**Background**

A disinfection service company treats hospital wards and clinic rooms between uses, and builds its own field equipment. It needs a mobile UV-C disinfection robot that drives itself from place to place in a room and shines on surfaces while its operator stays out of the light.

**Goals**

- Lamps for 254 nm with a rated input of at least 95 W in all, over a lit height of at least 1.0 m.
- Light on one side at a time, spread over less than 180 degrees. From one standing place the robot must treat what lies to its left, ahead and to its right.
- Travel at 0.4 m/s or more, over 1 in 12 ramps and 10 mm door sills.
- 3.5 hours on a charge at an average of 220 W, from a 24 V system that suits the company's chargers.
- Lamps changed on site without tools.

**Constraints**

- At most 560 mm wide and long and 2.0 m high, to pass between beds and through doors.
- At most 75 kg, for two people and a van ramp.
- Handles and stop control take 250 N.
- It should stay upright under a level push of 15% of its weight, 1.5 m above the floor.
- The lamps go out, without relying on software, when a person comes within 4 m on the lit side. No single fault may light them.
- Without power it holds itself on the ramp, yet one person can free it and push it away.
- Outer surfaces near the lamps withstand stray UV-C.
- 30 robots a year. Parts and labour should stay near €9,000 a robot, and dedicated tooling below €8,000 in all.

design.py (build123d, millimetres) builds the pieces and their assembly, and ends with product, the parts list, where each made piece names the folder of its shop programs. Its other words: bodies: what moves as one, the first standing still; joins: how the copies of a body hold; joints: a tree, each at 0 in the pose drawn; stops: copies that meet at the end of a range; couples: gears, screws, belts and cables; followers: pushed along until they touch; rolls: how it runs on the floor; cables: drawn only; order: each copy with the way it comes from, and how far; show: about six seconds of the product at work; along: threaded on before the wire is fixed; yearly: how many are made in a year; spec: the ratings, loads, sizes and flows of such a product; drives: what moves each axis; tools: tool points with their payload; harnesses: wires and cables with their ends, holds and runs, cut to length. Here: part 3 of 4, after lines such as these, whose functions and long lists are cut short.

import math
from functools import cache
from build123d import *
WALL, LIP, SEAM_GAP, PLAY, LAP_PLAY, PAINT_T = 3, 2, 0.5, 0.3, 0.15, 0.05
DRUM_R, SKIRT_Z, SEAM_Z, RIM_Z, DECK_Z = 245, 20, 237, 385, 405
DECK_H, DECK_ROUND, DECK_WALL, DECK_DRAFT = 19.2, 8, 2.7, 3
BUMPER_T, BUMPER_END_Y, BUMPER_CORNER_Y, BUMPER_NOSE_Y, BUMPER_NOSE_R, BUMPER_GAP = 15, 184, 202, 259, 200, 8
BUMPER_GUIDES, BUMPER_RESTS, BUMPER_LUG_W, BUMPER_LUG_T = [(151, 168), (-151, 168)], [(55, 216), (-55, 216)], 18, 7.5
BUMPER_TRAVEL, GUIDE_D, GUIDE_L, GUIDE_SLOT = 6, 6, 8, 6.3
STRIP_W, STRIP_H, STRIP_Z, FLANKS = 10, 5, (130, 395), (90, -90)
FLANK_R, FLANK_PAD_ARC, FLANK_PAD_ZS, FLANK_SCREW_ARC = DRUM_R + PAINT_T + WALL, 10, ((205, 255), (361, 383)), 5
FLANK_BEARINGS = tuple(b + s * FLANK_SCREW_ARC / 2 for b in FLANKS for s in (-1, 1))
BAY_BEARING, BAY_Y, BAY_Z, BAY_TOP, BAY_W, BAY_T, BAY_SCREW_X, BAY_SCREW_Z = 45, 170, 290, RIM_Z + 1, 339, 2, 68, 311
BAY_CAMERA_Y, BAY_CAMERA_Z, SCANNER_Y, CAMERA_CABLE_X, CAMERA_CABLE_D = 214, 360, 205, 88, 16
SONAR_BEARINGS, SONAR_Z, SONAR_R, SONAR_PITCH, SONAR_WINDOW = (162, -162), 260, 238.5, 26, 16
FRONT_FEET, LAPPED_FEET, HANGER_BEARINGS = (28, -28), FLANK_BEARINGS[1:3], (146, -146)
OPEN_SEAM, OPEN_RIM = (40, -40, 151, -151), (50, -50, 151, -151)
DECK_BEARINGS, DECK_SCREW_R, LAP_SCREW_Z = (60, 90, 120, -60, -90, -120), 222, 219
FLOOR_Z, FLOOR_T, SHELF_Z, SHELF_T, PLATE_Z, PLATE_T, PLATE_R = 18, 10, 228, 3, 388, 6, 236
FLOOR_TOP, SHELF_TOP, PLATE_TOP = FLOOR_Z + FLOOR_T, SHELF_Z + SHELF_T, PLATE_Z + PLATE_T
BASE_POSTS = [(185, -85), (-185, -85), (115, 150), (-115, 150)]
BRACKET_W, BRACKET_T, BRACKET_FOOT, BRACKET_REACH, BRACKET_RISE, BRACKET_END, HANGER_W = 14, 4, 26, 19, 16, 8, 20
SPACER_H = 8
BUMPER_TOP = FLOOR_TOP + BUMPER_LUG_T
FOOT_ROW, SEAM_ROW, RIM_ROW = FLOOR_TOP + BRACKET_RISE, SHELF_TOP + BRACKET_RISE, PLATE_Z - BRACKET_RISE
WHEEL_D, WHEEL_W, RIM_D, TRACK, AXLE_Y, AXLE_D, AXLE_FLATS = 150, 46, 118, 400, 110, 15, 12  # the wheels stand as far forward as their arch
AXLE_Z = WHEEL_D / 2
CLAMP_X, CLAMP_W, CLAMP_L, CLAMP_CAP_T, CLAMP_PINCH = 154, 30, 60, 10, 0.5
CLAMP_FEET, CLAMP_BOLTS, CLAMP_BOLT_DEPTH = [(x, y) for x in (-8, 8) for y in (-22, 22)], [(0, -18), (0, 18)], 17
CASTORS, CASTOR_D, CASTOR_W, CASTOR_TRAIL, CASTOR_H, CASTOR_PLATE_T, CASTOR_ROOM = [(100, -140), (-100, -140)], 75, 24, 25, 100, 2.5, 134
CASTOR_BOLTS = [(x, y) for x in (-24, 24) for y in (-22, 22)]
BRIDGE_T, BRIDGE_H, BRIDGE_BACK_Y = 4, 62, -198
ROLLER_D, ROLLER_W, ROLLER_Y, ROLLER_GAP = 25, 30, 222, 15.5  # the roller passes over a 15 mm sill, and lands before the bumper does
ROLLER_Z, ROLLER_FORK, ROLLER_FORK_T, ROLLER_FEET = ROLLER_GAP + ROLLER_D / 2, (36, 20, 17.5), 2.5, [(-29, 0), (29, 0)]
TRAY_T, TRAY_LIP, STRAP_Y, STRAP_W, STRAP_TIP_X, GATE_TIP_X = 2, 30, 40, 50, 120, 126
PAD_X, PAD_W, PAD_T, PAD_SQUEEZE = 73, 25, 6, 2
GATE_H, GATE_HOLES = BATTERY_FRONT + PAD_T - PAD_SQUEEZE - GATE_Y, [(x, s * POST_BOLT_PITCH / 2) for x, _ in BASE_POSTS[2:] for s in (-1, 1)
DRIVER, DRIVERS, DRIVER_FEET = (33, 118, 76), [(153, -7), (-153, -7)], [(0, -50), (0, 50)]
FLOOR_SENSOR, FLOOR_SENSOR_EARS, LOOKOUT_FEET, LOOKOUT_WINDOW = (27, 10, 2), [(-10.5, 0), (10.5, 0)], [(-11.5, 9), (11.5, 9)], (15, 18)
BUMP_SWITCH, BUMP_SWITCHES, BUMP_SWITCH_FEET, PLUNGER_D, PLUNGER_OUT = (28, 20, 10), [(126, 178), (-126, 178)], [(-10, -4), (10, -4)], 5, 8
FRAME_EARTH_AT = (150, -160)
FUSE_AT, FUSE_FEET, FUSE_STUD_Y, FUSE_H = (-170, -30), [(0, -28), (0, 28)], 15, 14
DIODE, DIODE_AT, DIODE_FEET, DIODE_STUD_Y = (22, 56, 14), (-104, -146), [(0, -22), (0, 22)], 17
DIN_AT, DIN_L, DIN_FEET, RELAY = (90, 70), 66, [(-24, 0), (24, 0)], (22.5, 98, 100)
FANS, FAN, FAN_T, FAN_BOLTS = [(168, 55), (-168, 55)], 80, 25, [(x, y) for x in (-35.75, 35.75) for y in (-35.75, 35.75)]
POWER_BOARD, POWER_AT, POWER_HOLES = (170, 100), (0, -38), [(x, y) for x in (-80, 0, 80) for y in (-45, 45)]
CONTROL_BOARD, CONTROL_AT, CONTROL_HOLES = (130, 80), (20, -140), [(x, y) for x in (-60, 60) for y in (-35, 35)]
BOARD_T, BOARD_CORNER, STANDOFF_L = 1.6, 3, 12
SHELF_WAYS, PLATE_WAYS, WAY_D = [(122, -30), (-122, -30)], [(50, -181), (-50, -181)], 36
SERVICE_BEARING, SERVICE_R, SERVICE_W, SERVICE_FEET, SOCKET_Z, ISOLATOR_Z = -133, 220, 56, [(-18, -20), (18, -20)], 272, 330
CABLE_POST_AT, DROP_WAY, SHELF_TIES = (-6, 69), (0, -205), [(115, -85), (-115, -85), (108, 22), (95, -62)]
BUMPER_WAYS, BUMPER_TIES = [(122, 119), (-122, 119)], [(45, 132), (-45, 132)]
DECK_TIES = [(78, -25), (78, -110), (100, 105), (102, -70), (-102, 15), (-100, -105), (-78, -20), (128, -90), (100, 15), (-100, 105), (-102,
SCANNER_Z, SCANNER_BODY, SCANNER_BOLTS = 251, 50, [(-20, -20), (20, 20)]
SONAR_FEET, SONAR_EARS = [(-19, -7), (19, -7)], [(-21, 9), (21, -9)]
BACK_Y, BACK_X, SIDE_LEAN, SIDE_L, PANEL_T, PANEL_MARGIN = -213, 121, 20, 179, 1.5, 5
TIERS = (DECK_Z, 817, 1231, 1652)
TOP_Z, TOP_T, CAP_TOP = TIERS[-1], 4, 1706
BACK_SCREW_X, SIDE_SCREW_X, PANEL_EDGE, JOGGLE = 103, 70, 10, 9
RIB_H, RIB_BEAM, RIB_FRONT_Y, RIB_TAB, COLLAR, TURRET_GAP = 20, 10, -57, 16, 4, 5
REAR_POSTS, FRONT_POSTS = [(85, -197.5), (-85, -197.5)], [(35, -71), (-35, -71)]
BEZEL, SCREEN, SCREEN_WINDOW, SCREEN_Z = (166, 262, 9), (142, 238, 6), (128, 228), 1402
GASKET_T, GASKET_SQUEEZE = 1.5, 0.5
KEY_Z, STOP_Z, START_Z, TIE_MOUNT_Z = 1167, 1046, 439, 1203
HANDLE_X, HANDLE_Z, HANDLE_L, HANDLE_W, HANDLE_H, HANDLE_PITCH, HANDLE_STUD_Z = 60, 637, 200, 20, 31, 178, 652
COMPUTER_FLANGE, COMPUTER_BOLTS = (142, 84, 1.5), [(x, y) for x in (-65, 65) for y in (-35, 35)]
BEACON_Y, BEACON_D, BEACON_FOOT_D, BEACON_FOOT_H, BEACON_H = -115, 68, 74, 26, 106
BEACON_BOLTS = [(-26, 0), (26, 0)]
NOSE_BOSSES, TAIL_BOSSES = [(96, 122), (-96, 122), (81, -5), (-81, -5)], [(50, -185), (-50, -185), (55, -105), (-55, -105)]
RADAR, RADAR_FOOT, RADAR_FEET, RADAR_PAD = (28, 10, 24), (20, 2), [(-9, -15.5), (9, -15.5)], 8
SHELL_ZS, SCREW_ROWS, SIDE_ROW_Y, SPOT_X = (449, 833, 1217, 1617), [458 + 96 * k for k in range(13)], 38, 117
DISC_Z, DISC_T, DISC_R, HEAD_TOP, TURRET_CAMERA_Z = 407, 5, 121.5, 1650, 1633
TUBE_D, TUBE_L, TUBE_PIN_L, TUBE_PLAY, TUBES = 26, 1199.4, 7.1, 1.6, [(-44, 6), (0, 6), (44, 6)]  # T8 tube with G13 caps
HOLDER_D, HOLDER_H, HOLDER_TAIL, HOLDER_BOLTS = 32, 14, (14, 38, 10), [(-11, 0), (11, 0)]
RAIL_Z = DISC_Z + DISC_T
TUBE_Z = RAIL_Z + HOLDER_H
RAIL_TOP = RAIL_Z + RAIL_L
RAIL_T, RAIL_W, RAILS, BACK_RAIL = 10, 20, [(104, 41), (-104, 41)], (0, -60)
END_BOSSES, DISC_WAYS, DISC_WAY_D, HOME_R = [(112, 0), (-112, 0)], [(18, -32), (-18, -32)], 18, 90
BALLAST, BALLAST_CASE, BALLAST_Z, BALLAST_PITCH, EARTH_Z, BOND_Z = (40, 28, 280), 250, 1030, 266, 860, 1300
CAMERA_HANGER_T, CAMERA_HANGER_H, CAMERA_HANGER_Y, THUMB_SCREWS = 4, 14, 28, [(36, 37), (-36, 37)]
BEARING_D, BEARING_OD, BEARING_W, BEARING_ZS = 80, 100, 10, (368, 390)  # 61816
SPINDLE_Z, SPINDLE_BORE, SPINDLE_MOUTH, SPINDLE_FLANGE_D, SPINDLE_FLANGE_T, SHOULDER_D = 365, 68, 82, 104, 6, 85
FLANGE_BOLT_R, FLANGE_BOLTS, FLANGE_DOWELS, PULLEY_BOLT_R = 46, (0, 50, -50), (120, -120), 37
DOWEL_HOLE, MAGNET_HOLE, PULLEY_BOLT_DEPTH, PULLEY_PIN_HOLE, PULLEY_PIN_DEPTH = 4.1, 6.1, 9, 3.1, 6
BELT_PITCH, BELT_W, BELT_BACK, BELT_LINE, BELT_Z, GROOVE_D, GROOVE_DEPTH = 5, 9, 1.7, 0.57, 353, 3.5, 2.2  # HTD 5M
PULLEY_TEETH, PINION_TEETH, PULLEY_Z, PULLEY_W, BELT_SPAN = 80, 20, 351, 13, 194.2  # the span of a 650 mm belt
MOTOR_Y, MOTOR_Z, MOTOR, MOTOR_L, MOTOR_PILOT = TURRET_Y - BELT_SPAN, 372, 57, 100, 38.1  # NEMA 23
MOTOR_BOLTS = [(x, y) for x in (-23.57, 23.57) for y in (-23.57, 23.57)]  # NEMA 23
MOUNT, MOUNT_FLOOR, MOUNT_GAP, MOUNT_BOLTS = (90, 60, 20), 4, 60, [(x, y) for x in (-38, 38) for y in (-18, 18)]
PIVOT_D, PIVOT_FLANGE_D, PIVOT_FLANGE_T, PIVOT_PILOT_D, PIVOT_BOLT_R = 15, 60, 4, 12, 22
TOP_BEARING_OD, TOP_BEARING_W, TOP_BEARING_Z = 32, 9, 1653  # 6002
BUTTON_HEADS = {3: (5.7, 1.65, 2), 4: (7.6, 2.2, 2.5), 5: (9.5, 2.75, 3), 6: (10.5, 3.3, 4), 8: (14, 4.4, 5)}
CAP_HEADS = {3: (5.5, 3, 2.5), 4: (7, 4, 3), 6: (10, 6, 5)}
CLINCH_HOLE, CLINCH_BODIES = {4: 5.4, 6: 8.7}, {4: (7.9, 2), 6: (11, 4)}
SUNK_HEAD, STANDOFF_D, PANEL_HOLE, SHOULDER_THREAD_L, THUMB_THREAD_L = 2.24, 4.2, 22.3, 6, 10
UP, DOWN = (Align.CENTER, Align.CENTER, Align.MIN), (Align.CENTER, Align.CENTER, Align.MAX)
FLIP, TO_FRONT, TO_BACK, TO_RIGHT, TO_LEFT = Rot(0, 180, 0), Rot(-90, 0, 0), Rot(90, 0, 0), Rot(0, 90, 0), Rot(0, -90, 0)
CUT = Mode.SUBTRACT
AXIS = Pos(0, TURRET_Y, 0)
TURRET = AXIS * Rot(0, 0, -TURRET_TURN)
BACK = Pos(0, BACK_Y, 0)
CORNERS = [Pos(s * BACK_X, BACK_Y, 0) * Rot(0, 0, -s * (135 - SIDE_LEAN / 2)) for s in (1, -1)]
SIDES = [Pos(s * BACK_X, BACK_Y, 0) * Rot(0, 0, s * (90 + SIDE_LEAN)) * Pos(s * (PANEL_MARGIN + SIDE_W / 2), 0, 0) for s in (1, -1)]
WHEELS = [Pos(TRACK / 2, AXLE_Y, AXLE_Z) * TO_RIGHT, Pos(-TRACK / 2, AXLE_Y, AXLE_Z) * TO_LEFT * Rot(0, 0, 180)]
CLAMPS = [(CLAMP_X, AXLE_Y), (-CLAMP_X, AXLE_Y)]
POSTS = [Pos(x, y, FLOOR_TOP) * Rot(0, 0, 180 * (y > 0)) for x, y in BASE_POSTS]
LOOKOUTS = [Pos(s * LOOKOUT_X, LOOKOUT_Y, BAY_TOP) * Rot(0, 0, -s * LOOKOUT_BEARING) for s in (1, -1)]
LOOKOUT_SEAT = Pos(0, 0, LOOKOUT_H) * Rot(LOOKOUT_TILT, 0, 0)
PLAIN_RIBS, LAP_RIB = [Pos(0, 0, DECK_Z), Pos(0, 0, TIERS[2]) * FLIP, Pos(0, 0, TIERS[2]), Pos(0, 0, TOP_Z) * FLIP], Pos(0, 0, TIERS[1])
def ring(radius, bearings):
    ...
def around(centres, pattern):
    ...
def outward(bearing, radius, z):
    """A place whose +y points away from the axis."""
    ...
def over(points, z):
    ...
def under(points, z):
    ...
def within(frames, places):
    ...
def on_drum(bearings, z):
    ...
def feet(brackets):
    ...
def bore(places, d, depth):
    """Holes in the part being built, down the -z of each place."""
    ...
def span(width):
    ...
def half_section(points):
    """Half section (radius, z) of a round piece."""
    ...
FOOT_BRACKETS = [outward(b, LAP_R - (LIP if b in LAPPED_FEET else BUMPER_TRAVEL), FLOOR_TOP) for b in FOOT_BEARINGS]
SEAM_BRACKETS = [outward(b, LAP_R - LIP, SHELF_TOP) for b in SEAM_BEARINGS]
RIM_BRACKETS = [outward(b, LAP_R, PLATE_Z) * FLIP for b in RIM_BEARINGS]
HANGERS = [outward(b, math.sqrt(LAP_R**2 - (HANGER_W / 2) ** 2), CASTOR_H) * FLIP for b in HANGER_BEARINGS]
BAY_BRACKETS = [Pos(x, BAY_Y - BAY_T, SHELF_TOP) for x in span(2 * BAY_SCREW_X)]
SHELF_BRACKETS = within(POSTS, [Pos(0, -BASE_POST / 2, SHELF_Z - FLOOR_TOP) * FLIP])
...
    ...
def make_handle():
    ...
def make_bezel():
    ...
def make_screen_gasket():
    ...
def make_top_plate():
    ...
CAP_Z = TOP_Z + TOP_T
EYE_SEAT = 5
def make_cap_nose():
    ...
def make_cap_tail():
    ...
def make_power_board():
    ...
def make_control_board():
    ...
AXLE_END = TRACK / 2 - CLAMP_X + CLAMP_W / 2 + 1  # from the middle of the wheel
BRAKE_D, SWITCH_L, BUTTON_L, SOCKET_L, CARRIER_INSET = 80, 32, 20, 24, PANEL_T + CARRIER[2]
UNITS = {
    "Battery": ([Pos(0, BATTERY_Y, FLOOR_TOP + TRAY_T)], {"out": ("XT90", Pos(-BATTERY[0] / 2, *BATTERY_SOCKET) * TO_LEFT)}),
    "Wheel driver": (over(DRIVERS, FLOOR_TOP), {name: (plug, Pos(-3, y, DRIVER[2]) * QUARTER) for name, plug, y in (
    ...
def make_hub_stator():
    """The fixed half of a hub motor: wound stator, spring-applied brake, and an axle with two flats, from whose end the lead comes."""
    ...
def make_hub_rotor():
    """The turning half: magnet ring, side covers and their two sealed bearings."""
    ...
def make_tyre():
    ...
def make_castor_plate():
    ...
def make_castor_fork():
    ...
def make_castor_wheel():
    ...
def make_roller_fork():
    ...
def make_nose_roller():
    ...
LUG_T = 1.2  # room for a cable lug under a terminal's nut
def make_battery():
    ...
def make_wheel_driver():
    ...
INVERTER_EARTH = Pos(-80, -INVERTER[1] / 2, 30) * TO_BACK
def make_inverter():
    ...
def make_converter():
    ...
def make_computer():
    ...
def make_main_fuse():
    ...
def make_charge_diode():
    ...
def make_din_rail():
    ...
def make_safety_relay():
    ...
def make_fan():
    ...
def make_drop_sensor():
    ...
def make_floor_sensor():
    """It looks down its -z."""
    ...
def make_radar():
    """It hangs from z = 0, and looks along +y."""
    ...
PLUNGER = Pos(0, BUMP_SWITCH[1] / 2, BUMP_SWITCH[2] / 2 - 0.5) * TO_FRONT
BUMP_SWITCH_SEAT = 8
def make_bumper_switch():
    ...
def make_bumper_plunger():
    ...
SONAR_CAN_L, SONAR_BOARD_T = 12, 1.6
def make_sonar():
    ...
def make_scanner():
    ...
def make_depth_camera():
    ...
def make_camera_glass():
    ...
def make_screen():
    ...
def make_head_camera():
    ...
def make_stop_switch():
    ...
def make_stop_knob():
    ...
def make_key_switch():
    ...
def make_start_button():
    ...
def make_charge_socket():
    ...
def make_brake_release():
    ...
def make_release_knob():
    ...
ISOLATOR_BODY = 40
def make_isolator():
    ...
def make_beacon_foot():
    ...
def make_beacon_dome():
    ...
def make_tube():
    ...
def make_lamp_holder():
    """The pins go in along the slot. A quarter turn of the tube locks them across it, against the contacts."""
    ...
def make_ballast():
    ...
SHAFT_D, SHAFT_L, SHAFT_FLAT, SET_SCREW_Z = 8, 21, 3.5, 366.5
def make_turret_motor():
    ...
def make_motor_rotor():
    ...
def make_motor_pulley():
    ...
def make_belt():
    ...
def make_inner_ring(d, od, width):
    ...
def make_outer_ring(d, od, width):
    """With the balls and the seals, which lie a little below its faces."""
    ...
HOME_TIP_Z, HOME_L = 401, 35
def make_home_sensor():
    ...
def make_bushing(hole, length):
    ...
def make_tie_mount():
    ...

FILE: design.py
# ---------------------------------------------------------------- standard parts
def key_socket(flats, top, depth):
    with BuildSketch(Plane.XY.offset(top)) as socket:
        RegularPolygon(flats / 2, 6, major_radius=False)
    extrude(socket.sketch, -depth, mode=CUT)


def shank(d, length):
    return [(0, -length), (0.4 * d, -length), (d / 2, 0.1 * d - length)]


def make_button_screw(d, length):
    head, height, key = BUTTON_HEADS[d]
    with BuildPart() as screw:
        with BuildSketch(Plane.XZ):
            with BuildLine():
                side = Polyline((0.62 * key, height), (0, height), *shank(d, length), (d / 2, 0), (head / 2, 0), (head / 2, 0.15 * height))
                RadiusArc(side @ 0, side @ 1, 0.6 * head)
            make_face()
        revolve(axis=Axis.Z)
        key_socket(key, height, 0.6 * height)
    return screw.part


def make_cap_screw(d, length):
    head, height, key = CAP_HEADS[d]
    with BuildPart() as screw:
        revolve(half_section([*shank(d, length), (d / 2, 0), (head / 2, 0), (head / 2, height), (0, height)]), Axis.Z)
        key_socket(key, height, 0.55 * height)
    return screw.part


def make_sunk_screw(d, length):
    with BuildPart() as screw:
        revolve(half_section([*shank(d, length), (d / 2, (1 - SUNK_HEAD) * d / 2), (SUNK_HEAD * d / 2, 0), (0, 0)]), Axis.Z)
        key_socket(BUTTON_HEADS[d][2], 0, 0.44 * d)
    return screw.part


def make_set_screw(d, length):
    with BuildPart() as screw:
        revolve(half_section([*shank(d, length), (d / 2, 0), (0, 0)]), Axis.Z)
        key_socket(d / 2, 0, 2)
    return screw.part


def make_thumb_screw():
    """DIN 464, M4."""
    with BuildPart() as screw:
        revolve(half_section([*shank(4, THUMB_THREAD_L), (2, 0), (4, 0), (4, 6), (8, 6), (8, 9.5), (0, 9.5)]), Axis.Z)
    return screw.part


def make_tapping_screw(d, length):
    with BuildPart() as screw:
        revolve(half_section([(0, -length), (0.1 * d, -length), (d / 2, 0.8 * d - length), (d / 2, 0),
                              (0.95 * d, 0), (0.95 * d, 0.48 * d), (0.62 * d, 0.83 * d), (0, 0.83 * d)]), Axis.Z)
        with Locations((0, 0, 0.83 * d)), PolarLocations(0, 2, angular_range=180):
            Box(d, 0.22 * d, 0.45 * d, align=DOWN, mode=CUT)
    return screw.part


def make_insert(d, length):
    with BuildPart() as insert:
        Cylinder((d + 1) / 2, length, align=DOWN)
        bore([Pos()], d, length)
    return insert.part


def make_clinch_nut(d):
    body, height = CLINCH_BODIES[d]
    with BuildPart() as nut:
        Cylinder(body / 2, height, align=UP)
        Cylinder(CLINCH_HOLE[d] / 2, 0.9, align=DOWN)
        bore([Pos(0, 0, height)], d, height + 1)
    return nut.part


def make_standoff():
    with BuildPart() as standoff:
        Cylinder(STANDOFF_D / 2, STANDOFF_L, align=UP)
        bore([FLIP], 3, STANDOFF_L)
    return standoff.part


def make_nut(d, flats, height):
    with BuildPart() as nut:
        with BuildSketch():
            RegularPolygon(flats / 2, 6, major_radius=False)
            Circle(d / 2, mode=CUT)
        extrude(amount=height)
    return nut.part


def make_deck_spacer():
    with BuildPart() as spacer:
        with BuildSketch():
            RegularPolygon(3.5, 6, major_radius=False)
        extrude(amount=SPACER_H)
        Cylinder(2, PLATE_T, align=DOWN)
        bore([Pos(0, 0, SPACER_H)], 4, 6.5)
    return spacer.part


def make_shoulder_screw():
    """Its shoulder stands on z = 0."""
    head = GUIDE_L + 4.5
    with BuildPart() as screw:
        revolve(half_section([*shank(5, SHOULDER_THREAD_L), (2.5, 0), (GUIDE_D / 2, 0), (GUIDE_D / 2, GUIDE_L), (5, GUIDE_L), (5, head), (0, head)]), Axis.Z)
        key_socket(3, head, 2.5)
    return screw.part


def make_pin(d, length):
    with BuildPart() as pin:
        Cylinder(d / 2, length, align=UP)
        chamfer(pin.edges().filter_by(GeomType.CIRCLE), 0.3)
    return pin.part


# ---------------------------------------------------------------- where the small parts go
def shifted(places, z):
    return within(places, [Pos(0, 0, z)])


RIB_INSERTS = within(PLAIN_RIBS, rib_seats(PANEL_T)) + within([LAP_RIB], rib_seats(2 * PANEL_T))
FLOOR_SENSORS = within(LOOKOUTS, [LOOKOUT_SEAT])
PANEL_ROWS = [[TIERS[0] + PANEL_EDGE], *([a + PANEL_EDGE, b - PANEL_EDGE] for a, b in zip(TIERS[1:], TIERS[2:]))]
SOCKET, ISOLATOR = SERVICE * Pos(0, 0, SOCKET_Z) * TO_FRONT, SERVICE * Pos(0, -BRACKET_T, ISOLATOR_Z) * TO_FRONT
HOLDERS = within([TURRET], over(TUBES, RAIL_Z) + under(TUBES, RAIL_TOP))
BALLAST_Y = BACK_RAIL[1] - RAIL_T / 2
BOARD_Z, DECK_TOP = SHELF_Z + STANDOFF_L, PLATE_TOP + SPACER_H + DECK_WALL
FRAME_LUGS = [UNITS["Inverter"][0][0] * INVERTER_EARTH, *under([FRAME_EARTH_AT], SHELF_Z - CLINCH_BODIES[4][1])]
RAIL_LUG, REFLECTOR_LUG = ON_BACK_RAIL * RAIL_BOND, TURRET * REFLECTOR_BOND * Pos(0, 0, CLINCH_BODIES[4][1])


def on_turret(places):
    return within([TURRET], places)


# Each use: the piece and its places. A part goes in down the -z of its place.
# Screws that join metal to metal go in with medium thread locker; the earth lugs are toothed instead.
FITTINGS = {
    "clamp feet": ("Sunk screw M6x20", under(around(CLAMPS, CLAMP_FEET), FLOOR_Z)),
    "axle caps": ("Cap screw M6x20", over(around(CLAMPS, CLAMP_BOLTS), AXLE_Z + AXLE_FLATS / 2 + CLAMP_CAP_T)),
    "bridge nuts": ("Clinch nut M6", over(around(CASTORS, CASTOR_BOLTS), CASTOR_H + BRIDGE_T)),
    "bridge": ("Screw M6x16", shifted(BRIDGE_BOLTS, BRIDGE_T)),
    "castors": ("Screw M6x12", under(around(CASTORS, CASTOR_BOLTS), CASTOR_H - CASTOR_PLATE_T)),
    "hangers": ("Screw M4x8", over(feet(HANGERS), CASTOR_H + BRIDGE_T)),
    "foot brackets": ("Sunk screw M4x16", under(feet(FOOT_BRACKETS), FLOOR_Z)),
    "release bracket": ("Screw M4x8", under(RELEASE_BOLTS, CASTOR_H)),
    "release nut": ("Panel nut M22", [RELEASE * Pos(0, 0, -BRACKET_T) * FLIP]),
    "roller": ("Screw M5x10", over(ROLLER_BOLTS, FLOOR_TOP + ROLLER_FORK_T)),
    "bumper": ("Shoulder screw", over(BUMPER_GUIDES, FLOOR_TOP)),
    "bumper switches": ("Screw M3x12", over(BUMP_SWITCH_BOLTS, FLOOR_TOP + BUMP_SWITCH_SEAT)),
    "drop sensor": ("Screw M3x6", over(DROP_BOLTS, FLOOR_TOP + 1.5)),
    "drivers": ("Sunk screw M4x16", under(around(DRIVERS, DRIVER_FEET), FLOOR_Z)),
    "strap": ("Screw M4x8", over(STRAP_BOLTS, FLOOR_TOP + 2 * TRAY_T)),
    "post feet": ("Sunk screw M8x25", under(BASE_POSTS, FLOOR_Z)),
    "post heads": ("Screw M8x20", over(BASE_POSTS, PLATE_TOP)),
    "gate": ("Screw M6x12", within([GATE], over(GATE_HOLES, TRAY_T))),
    "shelf brackets": ("Screw M6x16", shifted(within(POSTS, POST_HOLES[2:]), BRACKET_T)),
    "shelf": ("Screw M4x8", over(feet(SHELF_BRACKETS), SHELF_TOP)),
    "on the shelf": ("Screw M4x8", under(SHELF_SCREWS, SHELF_Z)),
    "shelf nuts": ("Clinch nut M4", over(FAN_SCREWS, SHELF_TOP) + under([*DIN_SCREWS, FRAME_EARTH_AT], SHELF_Z)),
    "inverter": ("Screw M4x10", over(INVERTER_SCREWS, SHELF_TOP)),
    "frame earth": ("Screw M4x8", shifted(FRAME_LUGS, LUG_T)),
    "fans": ("Screw M4x30", under(FAN_SCREWS, SHELF_Z - FAN_T)),
    "mounting rail": ("Screw M4x8", over(DIN_SCREWS, SHELF_TOP + 1)),
    "standoffs": ("Standoff M3x12", over(BOARD_POSTS, SHELF_Z)),
    "boards": ("Screw M3x6", over(BOARD_POSTS, BOARD_Z + BOARD_T)),
    "sonar holders": ("Tapping screw 2.9x9.5", within(SONARS, under(SONAR_FEET, SHELF_Z - SONAR_Z))),
    "sonars": ("Tapping screw 2.2x6.5", within(SONARS, [Pos(x, -SONAR_CAN_L - SONAR_BOARD_T, z) * TO_BACK for x, z in SONAR_EARS])),
    "scanner": ("Cap screw M3x30", under(around([(0, SCANNER_Y)], SCANNER_BOLTS), SHELF_Z)),

    "shelf bushings": ("Large bushing", over(SHELF_WAYS, SHELF_TOP)),
    "lead bushings": ("Small bushing", over([DROP_WAY, *BUMPER_WAYS], SHELF_TOP)),
    "deck bushings": ("Large bushing", over(PLATE_WAYS, PLATE_TOP)),
    "bay": ("Screw M4x8", BAY_SCREWS),
    "bay bushing": ("Small bushing", [CAMERA_WAY]),
    "floor sensors": ("Tapping screw 2.2x6.5", within(FLOOR_SENSORS, over(FLOOR_SENSOR_EARS, FLOOR_SENSOR[2]))),
    "floor sensor holders": ("Tapping screw 2.9x9.5", within(LOOKOUTS, under(LOOKOUT_FEET, -BAY_T))),
    "camera post": ("Tapping screw 2.9x9.5", POST_SCREWS),
    "bay camera": ("Screw M3x6", within(CAMERAS[:1], CAMERA_BOLTS)),
    "rim brackets": ("Screw M4x10", over(feet(RIM_BRACKETS), PLATE_TOP)),
    "housing": ("Screw M5x16", within([AXIS], over(HOUSING_BOLTS, PLATE_TOP))),
    "motor mount": ("Screw M5x16", over(around([(0, MOTOR_Y)], MOUNT_BOLTS), PLATE_TOP)),
    "motor": ("Screw M5x10", under(around([(0, MOTOR_Y)], MOTOR_BOLTS), MOTOR_Z - MOUNT_FLOOR)),
    "motor pulley": ("Set screw M4x6", [Pos(SHAFT_FLAT + 6, MOTOR_Y, SET_SCREW_Z) * TO_RIGHT]),
    "home nut": ("Thin nut M8x1", under([HOME_AT], PLATE_Z)),
    "spine feet": ("Screw M5x16", under(REAR_POSTS + FRONT_POSTS, PLATE_Z)),
    "spine heads": ("Screw M5x16", over(REAR_POSTS + FRONT_POSTS, CAP_Z)),
    "deck spacers": ("Deck spacer", over(ring(DECK_SCREW_R, DECK_BEARINGS), PLATE_TOP)),
    "deck cover": ("Screw M4x8", over(ring(DECK_SCREW_R, DECK_BEARINGS), DECK_TOP)),
    "ribs": ("Sunk screw M4x20", TAB_SCREWS),
    "rib inserts": ("Insert M4", RIB_INSERTS),
    "carrier": ("Sunk screw M4x20", CARRIER_SCREWS),
    "computer": ("Screw M3x5", within(UNITS["Computer"][0], over(COMPUTER_BOLTS, COMPUTER_FLANGE[2]))),
    "dowels": ("Grooved pin 4x10", on_turret(over(ring(FLANGE_BOLT_R, FLANGE_DOWELS), DISC_Z - SPINDLE_FLANGE_T))),
    "pulley pin": ("Grooved pin 3x10", on_turret(under(PULLEY_PIN, SPINDLE_Z + PULLEY_PIN_DEPTH))),
    "magnet": ("Magnet", over([HOME_AT], DISC_Z)),
    "disc bushings": ("Small bushing", on_turret(over(DISC_WAYS, RAIL_Z))),
    "lower holders": ("Sunk screw M3x10", on_turret(under(around(TUBES, HOLDER_BOLTS), DISC_Z))),
    "upper holders": ("Sunk screw M3x10", on_turret(over(around(TUBES, HOLDER_BOLTS), PIVOT_Z))),
    "spindle": ("Sunk screw M4x10", on_turret(over(ring(FLANGE_BOLT_R, FLANGE_BOLTS), RAIL_Z))),
    "foot inserts": ("Insert M4", on_turret(under(END_BOSSES, RAIL_Z))),
    "head inserts": ("Insert M4", on_turret(over(END_BOSSES, RAIL_TOP))),
    "turret foot": ("Sunk screw M4x10", on_turret(under(END_BOSSES, DISC_Z))),
    "turret head": ("Sunk screw M4x10", on_turret(over(END_BOSSES, PIVOT_Z))),
    "rail feet": ("Sunk screw M5x16", on_turret(under([*RAILS, BACK_RAIL], DISC_Z))),
    "rail heads": ("Sunk screw M5x16", on_turret(over([*RAILS, BACK_RAIL], PIVOT_Z))),
    "pivot": ("Sunk screw M4x10", on_turret(over(PIVOT_BOLTS, PIVOT_Z + PIVOT_FLANGE_T))),
    "turret camera": ("Screw M3x6", within(CAMERAS[1:], CAMERA_BOLTS)),
    "camera hanger": ("Thumb screw", on_turret(under(THUMB_SCREWS, RAIL_TOP - CAMERA_HANGER_T))),
    "ballast": ("Screw M4x8", on_turret([Pos(0, BALLAST_Y - 1, z) * TO_BACK for z in BALLAST_BOLTS])),
    "earth": ("Screw M4x8", on_turret([Pos(0, BALLAST_Y - LUG_T, EARTH_Z) * TO_BACK])),
    "reflector": ("Screw M3x6", on_turret(REFLECTOR_SCREWS)),
    "reflector nut": ("Clinch nut M4", on_turret([REFLECTOR_BOND])),
    "reflector bond": ("Screw M4x5", shifted([REFLECTOR_LUG], LUG_T)),
    "rail bond": ("Screw M4x8", shifted([RAIL_LUG], LUG_T)),
    "turning stops": ("Cap screw M4x6", on_turret(over(TURNING_STOPS, PIVOT_Z))),
    "fixed stop": ("Cap screw M4x6", under([FIXED_STOP], TOP_Z)),
    "shells": ("Screw M3x16", on_turret(shell_screws(SCREW_ROWS))),
    "pulley": ("Cap screw M3x20", on_turret(under(PULLEY_BOLTS, PULLEY_Z))),
    "bearing cup": ("Sunk screw M4x12", within([AXIS], under(CUP_BOLTS, TOP_Z))),
    "nose inserts": ("Insert M4", under(NOSE_BOSSES, CAP_Z)),
    "tail inserts": ("Insert M4", under(TAIL_BOSSES, CAP_Z)),
    "cap nose": ("Sunk screw M4x10", under(NOSE_BOSSES, TOP_Z)),
    "cap tail": ("Screw M4x10", under(TAIL_BOSSES, TOP_Z)),
    "eye nuts": ("Panel nut M22", within(EYES, [Pos(0, 0, -EYE_SEAT) * FLIP])),
    "nose radars": ("Tapping screw 2.9x9.5", within(NOSE_RADARS, under(RADAR_FEET, -RADAR_FOOT[1]))),
    "tail radars": ("Tapping screw 2.9x9.5", within(TAIL_RADARS, under(RADAR_FEET, -RADAR_FOOT[1]))),
    "beacon": ("Screw M4x10", under(around([(0, BEACON_Y)], BEACON_BOLTS), CAP_TOP - WALL)),
    "start nut": ("Panel nut M19", behind_back([(0, START_Z)], PANEL_T)),
    "switch nuts": ("Panel nut M22", behind_back([(0, STOP_Z), (0, KEY_Z)], PANEL_T)),
    "service nuts": ("Panel nut M22", [SOCKET * Pos(0, 0, -BRACKET_T) * FLIP, ISOLATOR * Pos(0, 0, BRACKET_T)]),
    "tie mount": ("Screw M4x8", on_back([(0, TIE_MOUNT_Z)])),
    "bezel inserts": ("Insert M3", behind_back(SCREEN_BOLTS, 0)),
    "bezel": ("Screw M3x6", behind_back(SCREEN_BOLTS, PANEL_T)),
    "handle inserts": ("Insert M6", behind_back(HANDLE_BOLTS, 0)),
    "handles": ("Screw M6x16", behind_back(HANDLE_BOLTS, CARRIER_INSET)),
    "back panels": ("Screw M4x8", on_panels([BACK], BACK_SCREW_X, sum(PANEL_ROWS, []))),
    "carrier stud": ("Screw M3x5", on_back([(0, HANDLE_STUD_Z)])),
    "side panels": ("Screw M4x8", on_panels(SIDES, SIDE_SCREW_X, sum(PANEL_ROWS, []))),
    "lap inserts": ("Insert M4", shifted(LAP_SCREWS, -WALL)),
    "skirts": ("Screw M4x8", shifted(on_drum(HANGER_BEARINGS, FOOT_ROW) + LAP_SCREWS, PAINT_T)),
    "skirt bosses": ("Screw M4x16", shifted(on_drum(FRONT_FEET, FOOT_ROW), PAINT_T)),
    "skirt laps": ("Screw M4x10", on_drum(LAPPED_FEET, FOOT_ROW)),
    "drum feet": ("Screw M4x10", on_drum(OPEN_SEAM, SEAM_ROW)),
    "drum rims": ("Screw M4x8", on_drum(OPEN_RIM, RIM_ROW)),
    "lower pads": ("Screw M4x12", shifted(on_drum(FLANK_BEARINGS, SEAM_ROW), FLANK_R - DRUM_R)),
    "upper pads": ("Screw M4x10", shifted(on_drum(FLANK_BEARINGS, RIM_ROW), FLANK_R - DRUM_R)),
}


def lot(piece, shape):
    """All copies of a small part."""
    return [place * shape for name, places in FITTINGS.values() if name == piece for place in places]


def each(places, shape):
    return [place * shape for place in places]


def units(unit, shape):
    return each(UNITS[unit][0], shape)


def named(*uses):
    """The copies' names in these uses."""
    count, names = {}, {}
    for use, (piece, places) in FITTINGS.items():
        first = count.get(piece, 0)
        count[piece] = first + len(places)
        names[use] = [f"{piece}-{k + 1}" for k in range(first, count[piece])]
    return [name for use in uses for name in names[use]]


def copies(piece, count):
    return [f"{piece}-{k + 1}" for k in range(count)]


SWIVELS = over(CASTORS, CASTOR_H)
CASTOR_AXLES = [Pos(x, y - CASTOR_TRAIL, CASTOR_D / 2) * TO_RIGHT for x, y in CASTORS]
MAIN_BEARING, TOP_BEARING = (BEARING_D, BEARING_OD, BEARING_W), (PIVOT_D, TOP_BEARING_OD, TOP_BEARING_W)
MAIN_BEARINGS = [AXIS * Pos(0, 0, z) for z in BEARING_ZS]

if __name__ == "__main__":
    assembly = Compound(children=[
        Pos(0, 0, FLOOR_Z) * make_floor_plate(),  # Floor plate-1
        *each(over(CLAMPS, FLOOR_TOP), make_axle_clamp()),  # Axle clamp
        *each(over(CLAMPS, AXLE_Z + AXLE_FLATS / 2), make_axle_cap()),  # Axle cap
        *each(WHEELS, make_hub_stator()),  # Hub stator
        *each(WHEELS, make_hub_rotor()),  # Hub rotor
        *each(WHEELS, make_tyre()),  # Tyre
        Pos(0, 0, CASTOR_H) * make_castor_bridge(),  # Castor bridge-1
        *each(SWIVELS, make_castor_plate()),  # Castor plate
        *each(SWIVELS, make_castor_fork()),  # Castor fork
        *each(CASTOR_AXLES, make_castor_wheel()),  # Castor wheel
        Pos(0, ROLLER_Y, FLOOR_TOP) * make_roller_fork(),  # Roller fork-1
        ROLLER_AXLE * make_nose_roller(),  # Nose roller-1
        SERVICE * Pos(0, 0, CASTOR_H + BRIDGE_T) * make_release_bracket(),  # Release bracket-1
        RELEASE * make_brake_release(),  # Brake release-1
        RELEASE * make_release_knob(),  # Release knob-1
        *each(FOOT_BRACKETS + SEAM_BRACKETS + RIM_BRACKETS, make_cover_bracket()),  # Cover bracket
        *each([*HANGERS, CABLE_POST], make_long_bracket()),  # Long bracket
        *each(BAY_BRACKETS, make_bay_bracket()),  # Bay bracket
        *each(SHELF_BRACKETS, make_shelf_bracket()),  # Shelf bracket
        *each(POSTS, make_base_post()),  # Base post
        Pos(0, 0, FLOOR_TOP) * make_battery_tray(),  # Battery tray-1
        *units("Battery", make_battery()),  # Battery
        Pos(0, STRAP_Y, FLOOR_TOP + TRAY_T) * make_battery_strap(),  # Battery strap-1
        GATE * make_battery_gate(),  # Battery gate-1
        *each(within([GATE], under([(x, 0) for x in span(2 * PAD_X)], GATE_H)), make_battery_pad()),  # Battery pad
        *units("Wheel driver", make_wheel_driver()),  # Wheel driver
        *units("Drop sensor", make_drop_sensor()),  # Drop sensor
        Pos(0, 0, SHELF_Z) * make_shelf(),  # Shelf-1
        *units("Inverter", make_inverter()),  # Inverter
        *units("Converter", make_converter()),  # Converter
        Pos(*FUSE_AT, SHELF_TOP) * make_main_fuse(),  # Main fuse-1
        Pos(*DIODE_AT, SHELF_TOP) * make_charge_diode(),  # Charge diode-1
        Pos(*DIN_AT, SHELF_TOP) * make_din_rail(),  # Mounting rail-1
        *units("Safety relay", make_safety_relay()),  # Safety relay
        *each(under(FANS, SHELF_Z), make_fan()),  # Fan
        Pos(*POWER_AT, BOARD_Z) * make_power_board(),  # Power board-1
        Pos(*CONTROL_AT, BOARD_Z) * make_control_board(),  # Control board-1
        SERVICE * Pos(0, 0, SHELF_TOP) * make_service_panel(),  # Service panel-1
        SOCKET * make_charge_socket(),  # Charge socket-1
        ISOLATOR * make_isolator(),  # Isolator-1
        *each(SONARS, make_sonar_holder()),  # Sonar holder
        *each(SONARS, make_sonar()),  # Sonar
        Pos(0, SCANNER_Y, SHELF_TOP) * make_scanner_pedestal(),  # Scanner pedestal-1
        *units("Scanner", make_scanner()),  # Scanner
        *each(CAMERAS, make_depth_camera()),  # Depth camera
        *each(CAMERAS, make_camera_glass()),  # Camera glass
        Pos(0, 0, PLATE_Z) * make_deck_plate(),  # Deck plate-1
        Pos(0, 0, BUMPER_TOP - BUMPER_T) * make_bumper(),  # Bumper-1
        *each(over(BUMP_SWITCHES, FLOOR_TOP), make_bumper_switch()),  # Bumper switch
        *each(within(over(BUMP_SWITCHES, FLOOR_TOP), [PLUNGER]), make_bumper_plunger()),  # Bumper plunger
        Pos() * make_right_skirt(),  # Right skirt-1
        Pos() * make_left_skirt(),  # Left skirt-1
        Pos() * make_rear_skirt(),  # Rear skirt-1
        Pos() * make_seam_strip(),  # Seam strip-1
        Pos() * make_front_drum(),  # Front drum-1
        Pos() * make_rear_drum(),  # Rear drum-1
        Pos() * make_sensor_bay(),  # Sensor bay-1
        *each(LOOKOUTS, make_floor_sensor_holder()),  # Floor sensor holder
        *each(FLOOR_SENSORS, make_floor_sensor()),  # Floor sensor
        Pos() * make_camera_post(),  # Camera post-1
        Pos(0, 0, DECK_TOP - DECK_H) * make_deck_cover(),  # Deck cover-1
        *each([outward(b, 0, 0) for b in FLANKS], make_lower_flank_pad()),  # Lower flank pad
        *each([outward(b, 0, 0) for b in FLANKS], make_upper_flank_pad()),  # Upper flank pad
        *each([outward(b, FLANK_R, STRIP_Z[0]) for b in FLANKS], make_flank_strip()),  # Flank strip
        MAIN_BEARINGS[0] * make_bearing_housing(),  # Bearing housing-1
        *each(MAIN_BEARINGS, make_outer_ring(*MAIN_BEARING)),  # Main outer ring
        *each(MAIN_BEARINGS, make_inner_ring(*MAIN_BEARING)),  # Main inner ring
        TURRET * Pos(0, 0, SPINDLE_Z) * make_spindle(),  # Spindle-1
        TURRET * Pos(0, 0, PULLEY_Z) * make_turret_pulley(),  # Turret pulley-1
        AXIS * Pos(0, 0, BELT_Z) * make_belt(),  # Belt-1
        Pos(0, MOTOR_Y, MOTOR_Z - MOUNT_FLOOR) * make_motor_mount(),  # Motor mount-1
        *units("Turret motor", make_turret_motor()),  # Turret motor
        Pos(0, MOTOR_Y, MOTOR_Z) * make_motor_rotor(),  # Motor rotor-1
        Pos(0, MOTOR_Y, BELT_Z - 0.5) * make_motor_pulley(),  # Motor pulley-1
        Pos(*HOME_AT, HOME_TIP_Z) * make_home_sensor(),  # Home sensor-1
        TURRET * Pos(0, 0, DISC_Z) * make_lower_disc(),  # Lower disc-1
        TURRET * Pos(0, 0, RAIL_TOP) * make_upper_disc(),  # Upper disc-1
        *each(on_turret(over(RAILS, RAIL_Z)), make_jamb_rail()),  # Jamb rail
        ON_BACK_RAIL * make_back_rail(),  # Back rail-1
        TURRET * Pos(0, 0, RAIL_Z) * make_turret_foot(),  # Turret foot-1
        TURRET * Pos(0, 0, SHELL_ZS[-1]) * make_turret_head(),  # Turret head-1
        TURRET * Pos(0, 0, RAIL_TOP) * make_camera_hanger(),  # Camera hanger-1
        *each([TURRET * Pos(0, 0, z) for z in SHELL_ZS[:2]], make_turret_shell()),  # Turret shell
        TURRET * Pos(0, 0, SHELL_ZS[2]) * make_top_turret_shell(),  # Top turret shell-1
        TURRET * Pos(0, 0, SHELL_ZS[0] + SEAM_GAP) * make_reflector(),  # Reflector-1
        *each(HOLDERS, make_lamp_holder()),  # Lamp holder
        *each(on_turret(over(TUBES, TUBE_Z)), make_tube()),  # UV tube
        TURRET * Pos(0, BALLAST_Y, BALLAST_Z) * make_ballast(),  # Lamp ballast-1
        TURRET * Pos(0, 0, PIVOT_Z) * make_top_pivot(),  # Top pivot-1
        AXIS * Pos(0, 0, TOP_BEARING_Z) * make_inner_ring(*TOP_BEARING),  # Top inner ring-1
        AXIS * Pos(0, 0, TOP_BEARING_Z) * make_outer_ring(*TOP_BEARING),  # Top outer ring-1
        AXIS * Pos(0, 0, TOP_Z) * make_bearing_cup(),  # Bearing cup-1
        *each(over(REAR_POSTS + FRONT_POSTS, PLATE_TOP), make_spine_post()),  # Spine post
        *each(PLAIN_RIBS, make_rib()),  # Rib
        LAP_RIB * make_lap_rib(),  # Lap rib-1
        *each(on_back([(0, HANDLE_Z)], CARRIER_INSET), make_carrier_plate()),  # Carrier plate
        *each(on_back([(0, STOP_Z)], CARRIER_INSET), make_stop_bar()),  # Stop bar
        *units("Computer", make_computer()),  # Computer
        BACK * Pos(0, 0, TIERS[0]) * make_lower_back_panel(),  # Lower back panel-1
        BACK * Pos(0, 0, TIERS[1]) * make_middle_back_panel(),  # Middle back panel-1
        BACK * Pos(0, 0, TIERS[2]) * make_upper_back_panel(),  # Upper back panel-1
        *each(shifted(SIDES, TIERS[0]), make_lower_side_panel()),  # Lower side panel
        *each(shifted(SIDES, TIERS[1]), make_middle_side_panel()),  # Middle side panel
        *each(shifted(SIDES, TIERS[2]), make_upper_side_panel()),  # Upper side panel
        *each(shifted(CORNERS, DECK_Z), make_corner_strip()),  # Corner strip
        *each(on_back([(x, HANDLE_Z) for x in span(2 * HANDLE_X)]), make_handle()),  # Handle
        *each(on_back([(0, SCREEN_Z)]), make_bezel()),  # Bezel
        *each(on_back([(0, SCREEN_Z)], GASKET_SQUEEZE - SCREEN[2]), make_screen_gasket()),  # Screen gasket
        *units("Screen", make_screen()),  # Screen
        *each(on_back([(0, KEY_Z)]), make_key_switch()),  # Key switch
        *each(on_back([(0, STOP_Z)]), make_stop_switch()),  # Stop switch
        *each(on_back([(0, STOP_Z)]), make_stop_knob()),  # Stop knob
        *units("Start button", make_start_button()),  # Start button
        *each(within(behind_back([(0, TIE_MOUNT_Z)], PANEL_T), [Rot(0, 0, 30)]), make_tie_mount()),  # Tie mount
        Pos(0, 0, TOP_Z) * make_top_plate(),  # Top plate-1
        Pos(0, 0, CAP_Z) * make_cap_nose(),  # Cap nose-1
        Pos(0, 0, CAP_Z) * make_cap_tail(),  # Cap tail-1
        *each(EYES, make_head_camera()),  # Head camera
        *each(NOSE_RADARS + TAIL_RADARS, make_radar()),  # Radar
        Pos(0, BEACON_Y, CAP_TOP) * make_beacon_foot(),  # Beacon foot-1
        Pos(0, BEACON_Y, CAP_TOP + BEACON_FOOT_H) * make_beacon_dome(),  # Beacon dome-1
        *lot("Screw M3x5", make_button_screw(3, 5)),  # Screw M3x5
        *lot("Screw M3x6", make_button_screw(3, 6)),  # Screw M3x6
        *lot("Screw M3x12", make_button_screw(3, 12)),  # Screw M3x12
        *lot("Screw M3x16", make_button_screw(3, 16)),  # Screw M3x16
        *lot("Screw M4x5", make_button_screw(4, 5)),  # Screw M4x5
        *lot("Screw M4x8", make_button_screw(4, 8)),  # Screw M4x8
        *lot("Screw M4x10", make_button_screw(4, 10)),  # Screw M4x10
        *lot("Screw M4x12", make_button_screw(4, 12)),  # Screw M4x12
        *lot("Screw M4x16", make_button_screw(4, 16)),  # Screw M4x16
        *lot("Screw M4x30", make_button_screw(4, 30)),  # Screw M4x30
        *lot("Screw M5x10", make_button_screw(5, 10)),  # Screw M5x10
        *lot("Screw M5x16", make_button_screw(5, 16)),  # Screw M5x16
        *lot("Screw M6x12", make_button_screw(6, 12)),  # Screw M6x12
        *lot("Screw M6x16", make_button_screw(6, 16)),  # Screw M6x16
        *lot("Screw M8x20", make_button_screw(8, 20)),  # Screw M8x20
        *lot("Cap screw M3x20", make_cap_screw(3, 20)),  # Cap screw M3x20
        *lot("Cap screw M3x30", make_cap_screw(3, 30)),  # Cap screw M3x30
        *lot("Cap screw M4x6", make_cap_screw(4, 6)),  # Cap screw M4x6
        *lot("Cap screw M6x20", make_cap_screw(6, 20)),  # Cap screw M6x20
        *lot("Sunk screw M3x10", make_sunk_screw(3, 10)),  # Sunk screw M3x10
        *lot("Sunk screw M4x10", make_sunk_screw(4, 10)),  # Sunk screw M4x10
        *lot("Sunk screw M4x12", make_sunk_screw(4, 12)),  # Sunk screw M4x12
        *lot("Sunk screw M4x16", make_sunk_screw(4, 16)),  # Sunk screw M4x16
        *lot("Sunk screw M4x20", make_sunk_screw(4, 20)),  # Sunk screw M4x20
        *lot("Sunk screw M5x16", make_sunk_screw(5, 16)),  # Sunk screw M5x16
        *lot("Sunk screw M6x20", make_sunk_screw(6, 20)),  # Sunk screw M6x20
        *lot("Sunk screw M8x25", make_sunk_screw(8, 25)),  # Sunk screw M8x25
        *lot("Thumb screw", make_thumb_screw()),  # Thumb screw
        *lot("Set screw M4x6", make_set_screw(4, 6)),  # Set screw M4x6
        *lot("Tapping screw 2.2x6.5", make_tapping_screw(2.2, 6.5)),  # Tapping screw 2.2x6.5
        *lot("Tapping screw 2.9x9.5", make_tapping_screw(2.9, 9.5)),  # Tapping screw 2.9x9.5
        *lot("Insert M3", make_insert(3, 4)),  # Insert M3
        *lot("Insert M4", make_insert(4, 6)),  # Insert M4
        *lot("Insert M6", make_insert(6, 10)),  # Insert M6
        *lot("Clinch nut M4", make_clinch_nut(4)),  # Clinch nut M4
        *lot("Clinch nut M6", make_clinch_nut(6)),  # Clinch nut M6
        *lot("Standoff M3x12", make_standoff()),  # Standoff M3x12
        *lot("Deck spacer", make_deck_spacer()),  # Deck spacer
        *lot("Shoulder screw", make_shoulder_screw()),  # Shoulder screw
        *lot("Thin nut M8x1", make_nut(8, 13, 4)),  # Thin nut M8x1
        *lot("Panel nut M19", make_nut(19, 22, 3)),  # Panel nut M19
        *lot("Panel nut M22", make_nut(22, 27, 4)),  # Panel nut M22
        *lot("Grooved pin 3x10", make_pin(3, 10)),  # Grooved pin 3x10
        *lot("Grooved pin 4x10", make_pin(4, 10)),  # Grooved pin 4x10
        *lot("Magnet", make_pin(6, 3)),  # Magnet
        *lot("Large bushing", make_bushing(WAY_D, 8)),  # Large bushing
        *lot("Small bushing", make_bushing(DISC_WAY_D, DISC_T)),  # Small bushing
    ])

# ---------------------------------------------------------------- wiring
# Rails   PACK 25.6 V: battery plug, 25 A fuse, isolator; from there VBAT to power board J1; all AWG10, 18.5 A with everything on
#         CHARGE 8 A: socket, charge diode with its fuse F1, and on to PACK ahead of the isolator; the diode keeps the socket dead
#         Drives 10 A: F2 to F4, K1 and K2.  Lamps 5.3 A: F5, K3 and K4, inverter, 230 V 0.55 A, ballast, three tubes.  On every XT plug pin 1 is minus
#         +24V 0.8 A: F7, power switch Q7, safety relay, scanner, radars, control board, +5V 0.2 A; it follows the battery, and every unit on it takes 30 V
#         19 V 3.4 A: F6, converter (enabled by +24V), computer, which feeds cameras and screen by USB
# Power   the lit button turns Q7 on, and the controller holds it.  It lets go on a long press, after 30 idle minutes, on the charger, or below 24 V
# Earth   from the inverter to the shelf, and through the lamp feed to the back rail and on to the reflector, each on a screw of its own
# Motors  each hub motor: its driver (F2, F3; 4.3 A from the battery, 5 A a phase, 15 A for seconds), motor lead with Hall, encoder and brake lines;
#         turret stepper: F4; all on the RS-485 bus, and each with the line RUN on its quick-stop input
# Limits  stored in the wheel drivers: 0.5 m/s ahead, 0.3 m/s and 2.5 Nm backward, ramps of 1.2 m/s2, and 3.5 Nm a wheel of braking (the castors lift at 6.2)
# Guard   wired to both wheel drivers: without FAR_CLEAR (the scanner's field to 600 ahead of the bumper) they creep at 0.07 m/s, from which they stop in 3.4 mm;
#         without AHEAD (its field to 320, through both bumper switches) they only reverse.  Neither latches.  The switches' second contacts go to the
#         controller, which drops K1 and K2 if a wheel still turns forward
# Brakes  3 Nm in each hub, applied by springs whenever its driver is dead; a ramp of 1 in 12 asks 2.  The release knob, pulled and twisted, holds both off
#         by Bowden cables, without any power; each brake's lever then opens its coil's circuit, so that the driver won't run
# Lamps   K3: fed by RUN, and held by a pulse train from the controller.  K4: fed by LAMP_COIL, from a contact of its own, and held by a second output in series
#         with all four radars; the turret motor's zone outputs bridge a rear radar while the turret is turned less than 10 degrees toward it.  The controller
#         reads both coils back, won't relight unasked, and switches the robot off if one is stuck.  The tubes burn only while the wheels stand
# Inputs  two sonars, two floor sensors, rear drop sensor, bumper, turret home, start button and RUN: control board.  Outputs: two fans, beacon, Q7, K1 to K4
# Stop    the stop button opens both channels of the safety relay.  RUN and LAMP_COIL fall at once: the drives brake, and K3 and K4 drop;
#         K1 and K2 drop after 1 s.  The charger's plug cuts the safety relay's supply, so that the robot can't drive off or shine on its cord.
#         The key resets it, if the break contacts of all four relays show that none has welded
ABOVE, BELOW, AHEAD, BEHIND, RIGHT, LEFT = [0, 0, 1], [0, 0, -1], [0, 1, 0], [0, -1, 0], [1, 0, 0], [-1, 0, 0]
SAFETY_PINS = ["+24V", "GND", "+24V", "+24V", "+24V", "Y1", "Y2"]
COIL_PINS = ["RUN", None, "LAMP_COIL", None, "DRIVE_COIL"]  # the safety relay's outputs have a plug of their own, with empty ways between them
LINK_PINS = ["+24V", "POWER_ON", "DRIVE_ON", "DRIVE_SENSE", "LAMPS_A_ON", "LAMPS_SENSE", "LAMPS_B_ON", "GND", "RUN"]
CONVERTER_PINS = ["COMPUTER_24V", "GND", "+24V"]
PANEL_PINS = ["START", "GND", "+24V", "+24V", "BEACON_ON"]
RADAR_PINS = [*["+24V"] * 4, *["GND"] * 4, *(f"EMPTY_{k}" for k in range(1, 5))]
BUS_PINS = ["BUS_A", "BUS_B", "GND", "RUN"]
TURRET_PINS = ["RIGHT_DARK", "LEFT_DARK", *BUS_PINS]
FLANK_PINS = ["+24V", "FANS_ON", "FAR_CLEAR", "AHEAD", *BUS_PINS]
GUARD_PINS = ["+24V", "GND", "FAR_CLEAR", "NEAR_CLEAR", "NEAR_CLEAR", "AHEAD", "BUMPER_CLEAR", "+24V"]
FLOOR_PINS = ["+5V", "GND", "RIGHT_FLOOR", "+5V", "GND", "LEFT_FLOOR"]
LOOP_PINS = ["S11", "S12", "S21", "S22", "S33", "S34"]
MOTOR_CORES = {"U": ("yellow 1 mm2", 5), "V": ("green 1 mm2", 5), "W": ("blue 1 mm2", 5), "HALL_5V": ("red", 0.02), "HALL_0V": ("black", 0.02),
               "HALL_A": ("white", 0.02), "HALL_B": ("brown", 0.02), "HALL_C": ("grey", 0.02), "ENC_A": ("pink", 0.02), "ENC_B": ("violet", 0.02),
               "BRAKE_1": ("orange", 0.3), "BRAKE_2": ("blue", 0.3)}
FIRST_TIE_Z, TIE_PITCH, TIE_SLACK = 490, 135, 2
RIB_LEVELS = sorted(round((place * Pos(0, 0, RIB_H / 2)).position.Z) for place in (*PLAIN_RIBS, LAP_RIB))
ONCE_FRAMED, ONCE_SEATED = {"after": "@upper disc"}, {"after": "@turret"}
HANDS = list(enumerate(("right", "left"), 1))
SIGNAL_COLOURS = ("white", "yellow", "green", "blue", "orange", "violet", "grey", "brown")


def sensor_pins(signal):
    return ["+5V", "GND", signal]


def sonar_pins(hand):
    return ["+5V", f"{hand}_TRIG", f"{hand}_ECHO", "GND"]


def point(place, x=0, y=0, z=0):
    return [round(v, 3) for v in (place * Pos(x, y, z)).position]


def way(place, direction=ABOVE):
    return [round(v, 5) + 0 for v in (place * Pos(*direction)).position - place.position]


def end(copy, by, at, out, row=RIGHT, frame=Pos(), **more):
    return {"on": copy, "by": by, "at": point(frame, *at), "out": way(frame, out), "row": way(frame, row), **more}


def port(unit, name="data", k=1, **more):
    places, mouths = UNITS[unit]
    return end(f"{unit}-{k}", mouths[name][0], (0, 0, 0), ABOVE, RIGHT, places[k - 1] * mouths[name][1], **more)


def header(board, ref, **more):
    return {"board": f"{board} board-1", "ref": ref, **more}


def tie(copy, at, along=ABOVE, **more):
    return {"tie": copy, "at": list(at), "along": along, **more}


def deck_tie(k, drop=3, **more):
    return tie("Deck plate-1", (*DECK_TIES[k], PLATE_Z - drop), BEHIND, **more)


def turned(x, y, z):
    return point(TURRET, x, y, z)


def wires(nets, a, b, size, amps, first=1):
    """Pin for pin, from pin `first` of a to pin 1 of b."""
    def colour(k, net):
        return "black" if net == "GND" else "red" if net.endswith("V") or net in ("PACK", "VBAT", "CHARGE") else SIGNAL_COLOURS[(first + k - 1) % 8]

    return [[net, f"{a}.{first + k}", f"{b}.{k + 1}", f"{size} {colour(k, net)}", amps] for k, net in enumerate(nets) if net]


def usb(a, b, amps=0.5, kind="USB cable"):
    return {"kind": kind, "d": 3.6, "from": a, "to": b, "amps": amps}


def harness(name, after, ends, runs, holds=None, **conductors):
    return {"name": name, "after": after, "ends": ends, "holds": holds or {}, "runs": runs, **conductors}


def strung(ties, lean=0):
    """An upright run from tie to tie; it leans in y to pass the spine's ribs."""
    via = list(ties)[:1]
    for name in list(ties)[1:]:
        (x, y, start), stop = ties[via[-1]]["at"], ties[name]["at"][2]
        via += [round(abs(stop - start)) + TIE_SLACK, *([x, y + lean, z] for z in RIB_LEVELS if lean and start < z < stop), name]
    return via


def sleeved(*via):
    return {"via": list(via), "cover": "braid"}


def twisted(*via):
    return {"via": list(via), "cover": "twisted"}


def flank_harnesses(k, hand, supply_l, board_l, sonar_l):
    """Everything on one side of the base; the lengths are those that differ from side to side."""
    s, net = (1, -1)[k - 1], hand.upper()
    label = ("green", "red")[k - 1] + " label"  # the two supplies are alike, so that a swap does no harm
    return [
        harness(f"{hand} motor lead", "Battery-1",
                {"a": end(f"Hub stator-{k}", "mould", (0, 0, -AXLE_END), BELOW, frame=WHEELS[k - 1]), "b": port("Wheel driver", "motor", k)},
                [["a", 205, [s * 108, 107, 105], [s * 122, 76, 150], [s * 146, 36, 145], "b"]],
                cables=[{"kind": "12x0.14 cable", "d": 7.2, "from": "a", "to": "b",
                         "cores": [[name, str(pin), str(pin), *core] for pin, (name, core) in enumerate(MOTOR_CORES.items(), 1)]}]),
        harness(f"{hand} wheel supply", "@shelf",
                {"a": header("Power", f"J{2 + k}", keyed=label), "b": port("Wheel driver", "supply", k, keyed=label)},
                [twisted("a", supply_l, [s * 60, -62, 292], [s * 112, -38, 280], [s * 131, -31, 230], [s * 145, -15, 160], "b")],
                wires=wires(["GND", f"{net}_24V"], "a", "b", "AWG16 silicone", 4.3)),
        harness(f"{hand} flank", "@shelf",
                {"a": header("Control", f"J{2 + k}"), "bus": port("Wheel driver", "bus", k),
                 "fan": end(f"Fan-{k}", "lead", (s * (FANS[0][0] - FAN / 2), 35, SHELF_Z - 18), (-s, 0, 0), AHEAD)},
                [sleeved("a", board_l, [s * 92, -118, 268], "shelf", 110, [s * 120, -58, 246], [s * 122, -40, 228], "fork"),
                 twisted("fork", 90, "bus"), ["fork", 115, [s * 112, -15, 170], [s * 108, 25, 200], "fan"]],
                {"shelf": tie("Shelf-1", (*SHELF_TIES[k - 1], SHELF_TOP + 3.5), AHEAD), "fork": {"at": [s * 120, -40, 180], "along": BELOW}},
                wires=wires(FLANK_PINS[:2], "a", "fan", "AWG24", 0.1) + wires(FLANK_PINS[2:], "a", "bus", "AWG24", 0.05, 3)),
        harness(f"{hand} sonar", "@shelf",
                {"a": header("Control", f"J{4 + k}"), "b": port("Sonar", k=k)},
                [["a", sonar_l, [s * 68, -184, 300], "b"]], wires=wires(sonar_pins(net), "a", "b", "AWG24", 0.02)),
    ]


def lamp_harness(name, first, s):
    """From one end of the ballast (s: 1 the upper, -1 the lower) along the back rail to three holders."""
    tail_z = (RAIL_TOP if s > 0 else RAIL_Z) - s * HOLDER_TAIL[2] / 2
    ballast_z = BALLAST_Z + s * BALLAST_CASE / 2
    near, far = ballast_z + s * 90, tail_z - s * 60
    ties = {f"t{n}": tie("Back rail-1", turned(-6, BALLAST_Y - 2.4, near + (far - near) * n / 3), [0, 0, s]) for n in range(4)}
    return harness(name, "@upper disc",
                   {"ballast": end("Lamp ballast-1", "spring", (-6, BALLAST_Y - 22, ballast_z), (0, 0, s), frame=TURRET, pitch=3.5),
                    **{f"h{k}": end(f"Lamp holder-{first + k}", "spring", (x, y - HOLDER_TAIL[1], tail_z), BEHIND, frame=TURRET, pitch=6)
                       for k, (x, y) in enumerate(TUBES)}},
                   [["ballast", 95, *strung(ties)], ["t3", 100, turned(-35, -62, tail_z - s * 10), "h0"],
                    ["t3", 85, turned(-15, -62, tail_z - s * 30), turned(-8, -49, tail_z - s * 10), "h1"], ["t3", 110, turned(25, -72, tail_z - s * 15), "h2"]],
                   ties, wires=[w for k in range(3)
                                for w in wires([f"CATHODE_{first + k}{pin}" for pin in "AB"], "ballast", f"h{k}", "0.5 mm2 PTFE 600 V", 0.43, 2 * k + 1)])


def lug(copy, seat, out):
    return end(copy, "ring M4", point(seat), out, way(seat))


def earth_link(name, after, a, b, *via):
    return harness(name, after, {"a": a, "b": b}, [["a", *via, "b"]], wires=[["PE", "a.1", "b.1", "0.75 mm2 green-yellow"]])


def post_ties(k, offset, rungs):
    x, y = (REAR_POSTS + FRONT_POSTS)[k - 1]
    return {f"t{n}": tie(f"Spine post-{k}", (x, y + offset, FIRST_TIE_Z + n * TIE_PITCH)) for n in rungs}


ON_FUSE, ON_DIODE = Pos(*FUSE_AT, SHELF_TOP + FUSE_H), Pos(*DIODE_AT, SHELF_TOP + DIODE[2])
STOP_TIES, SIGNAL_TIES, EYE_TIES = post_ties(1, 13.2, (0, 2, 3, 4)), post_ties(2, 12.2, (0, *range(2, 9))), post_ties(3, -14, range(3, 9))

HARNESSES = [
    harness("Isolator lead", "@shelf",
            {"a": end("Main fuse-1", "ring M5", (0, -FUSE_STUD_Y), [0.5, -0.87, 0], ABOVE, ON_FUSE),
             "b": end("Isolator-1", "ferrule", (10, -7, -ISOLATOR_BODY), BELOW, frame=ISOLATOR)},
            [["a", 140, [-142, -72, 268], [-122, -70, 305], [-118, -92, 328], "b"]], wires=wires(["PACK"], "a", "b", "AWG10 silicone", 18.5)),
    harness("Charge link", "@shelf",  # to the second clamp of the isolator's inlet
            {"a": end("Charge diode-1", "ring M5", (0, DIODE_STUD_Y), RIGHT, ABOVE, ON_DIODE),
             "b": end("Isolator-1", "ferrule", (10, 7, -ISOLATOR_BODY), BELOW, frame=ISOLATOR)},
            [["a", 135, [-72, -122, 275], [-95, -108, 315], "b"]], wires=wires(["PACK"], "a", "b", "AWG10 silicone", 8)),
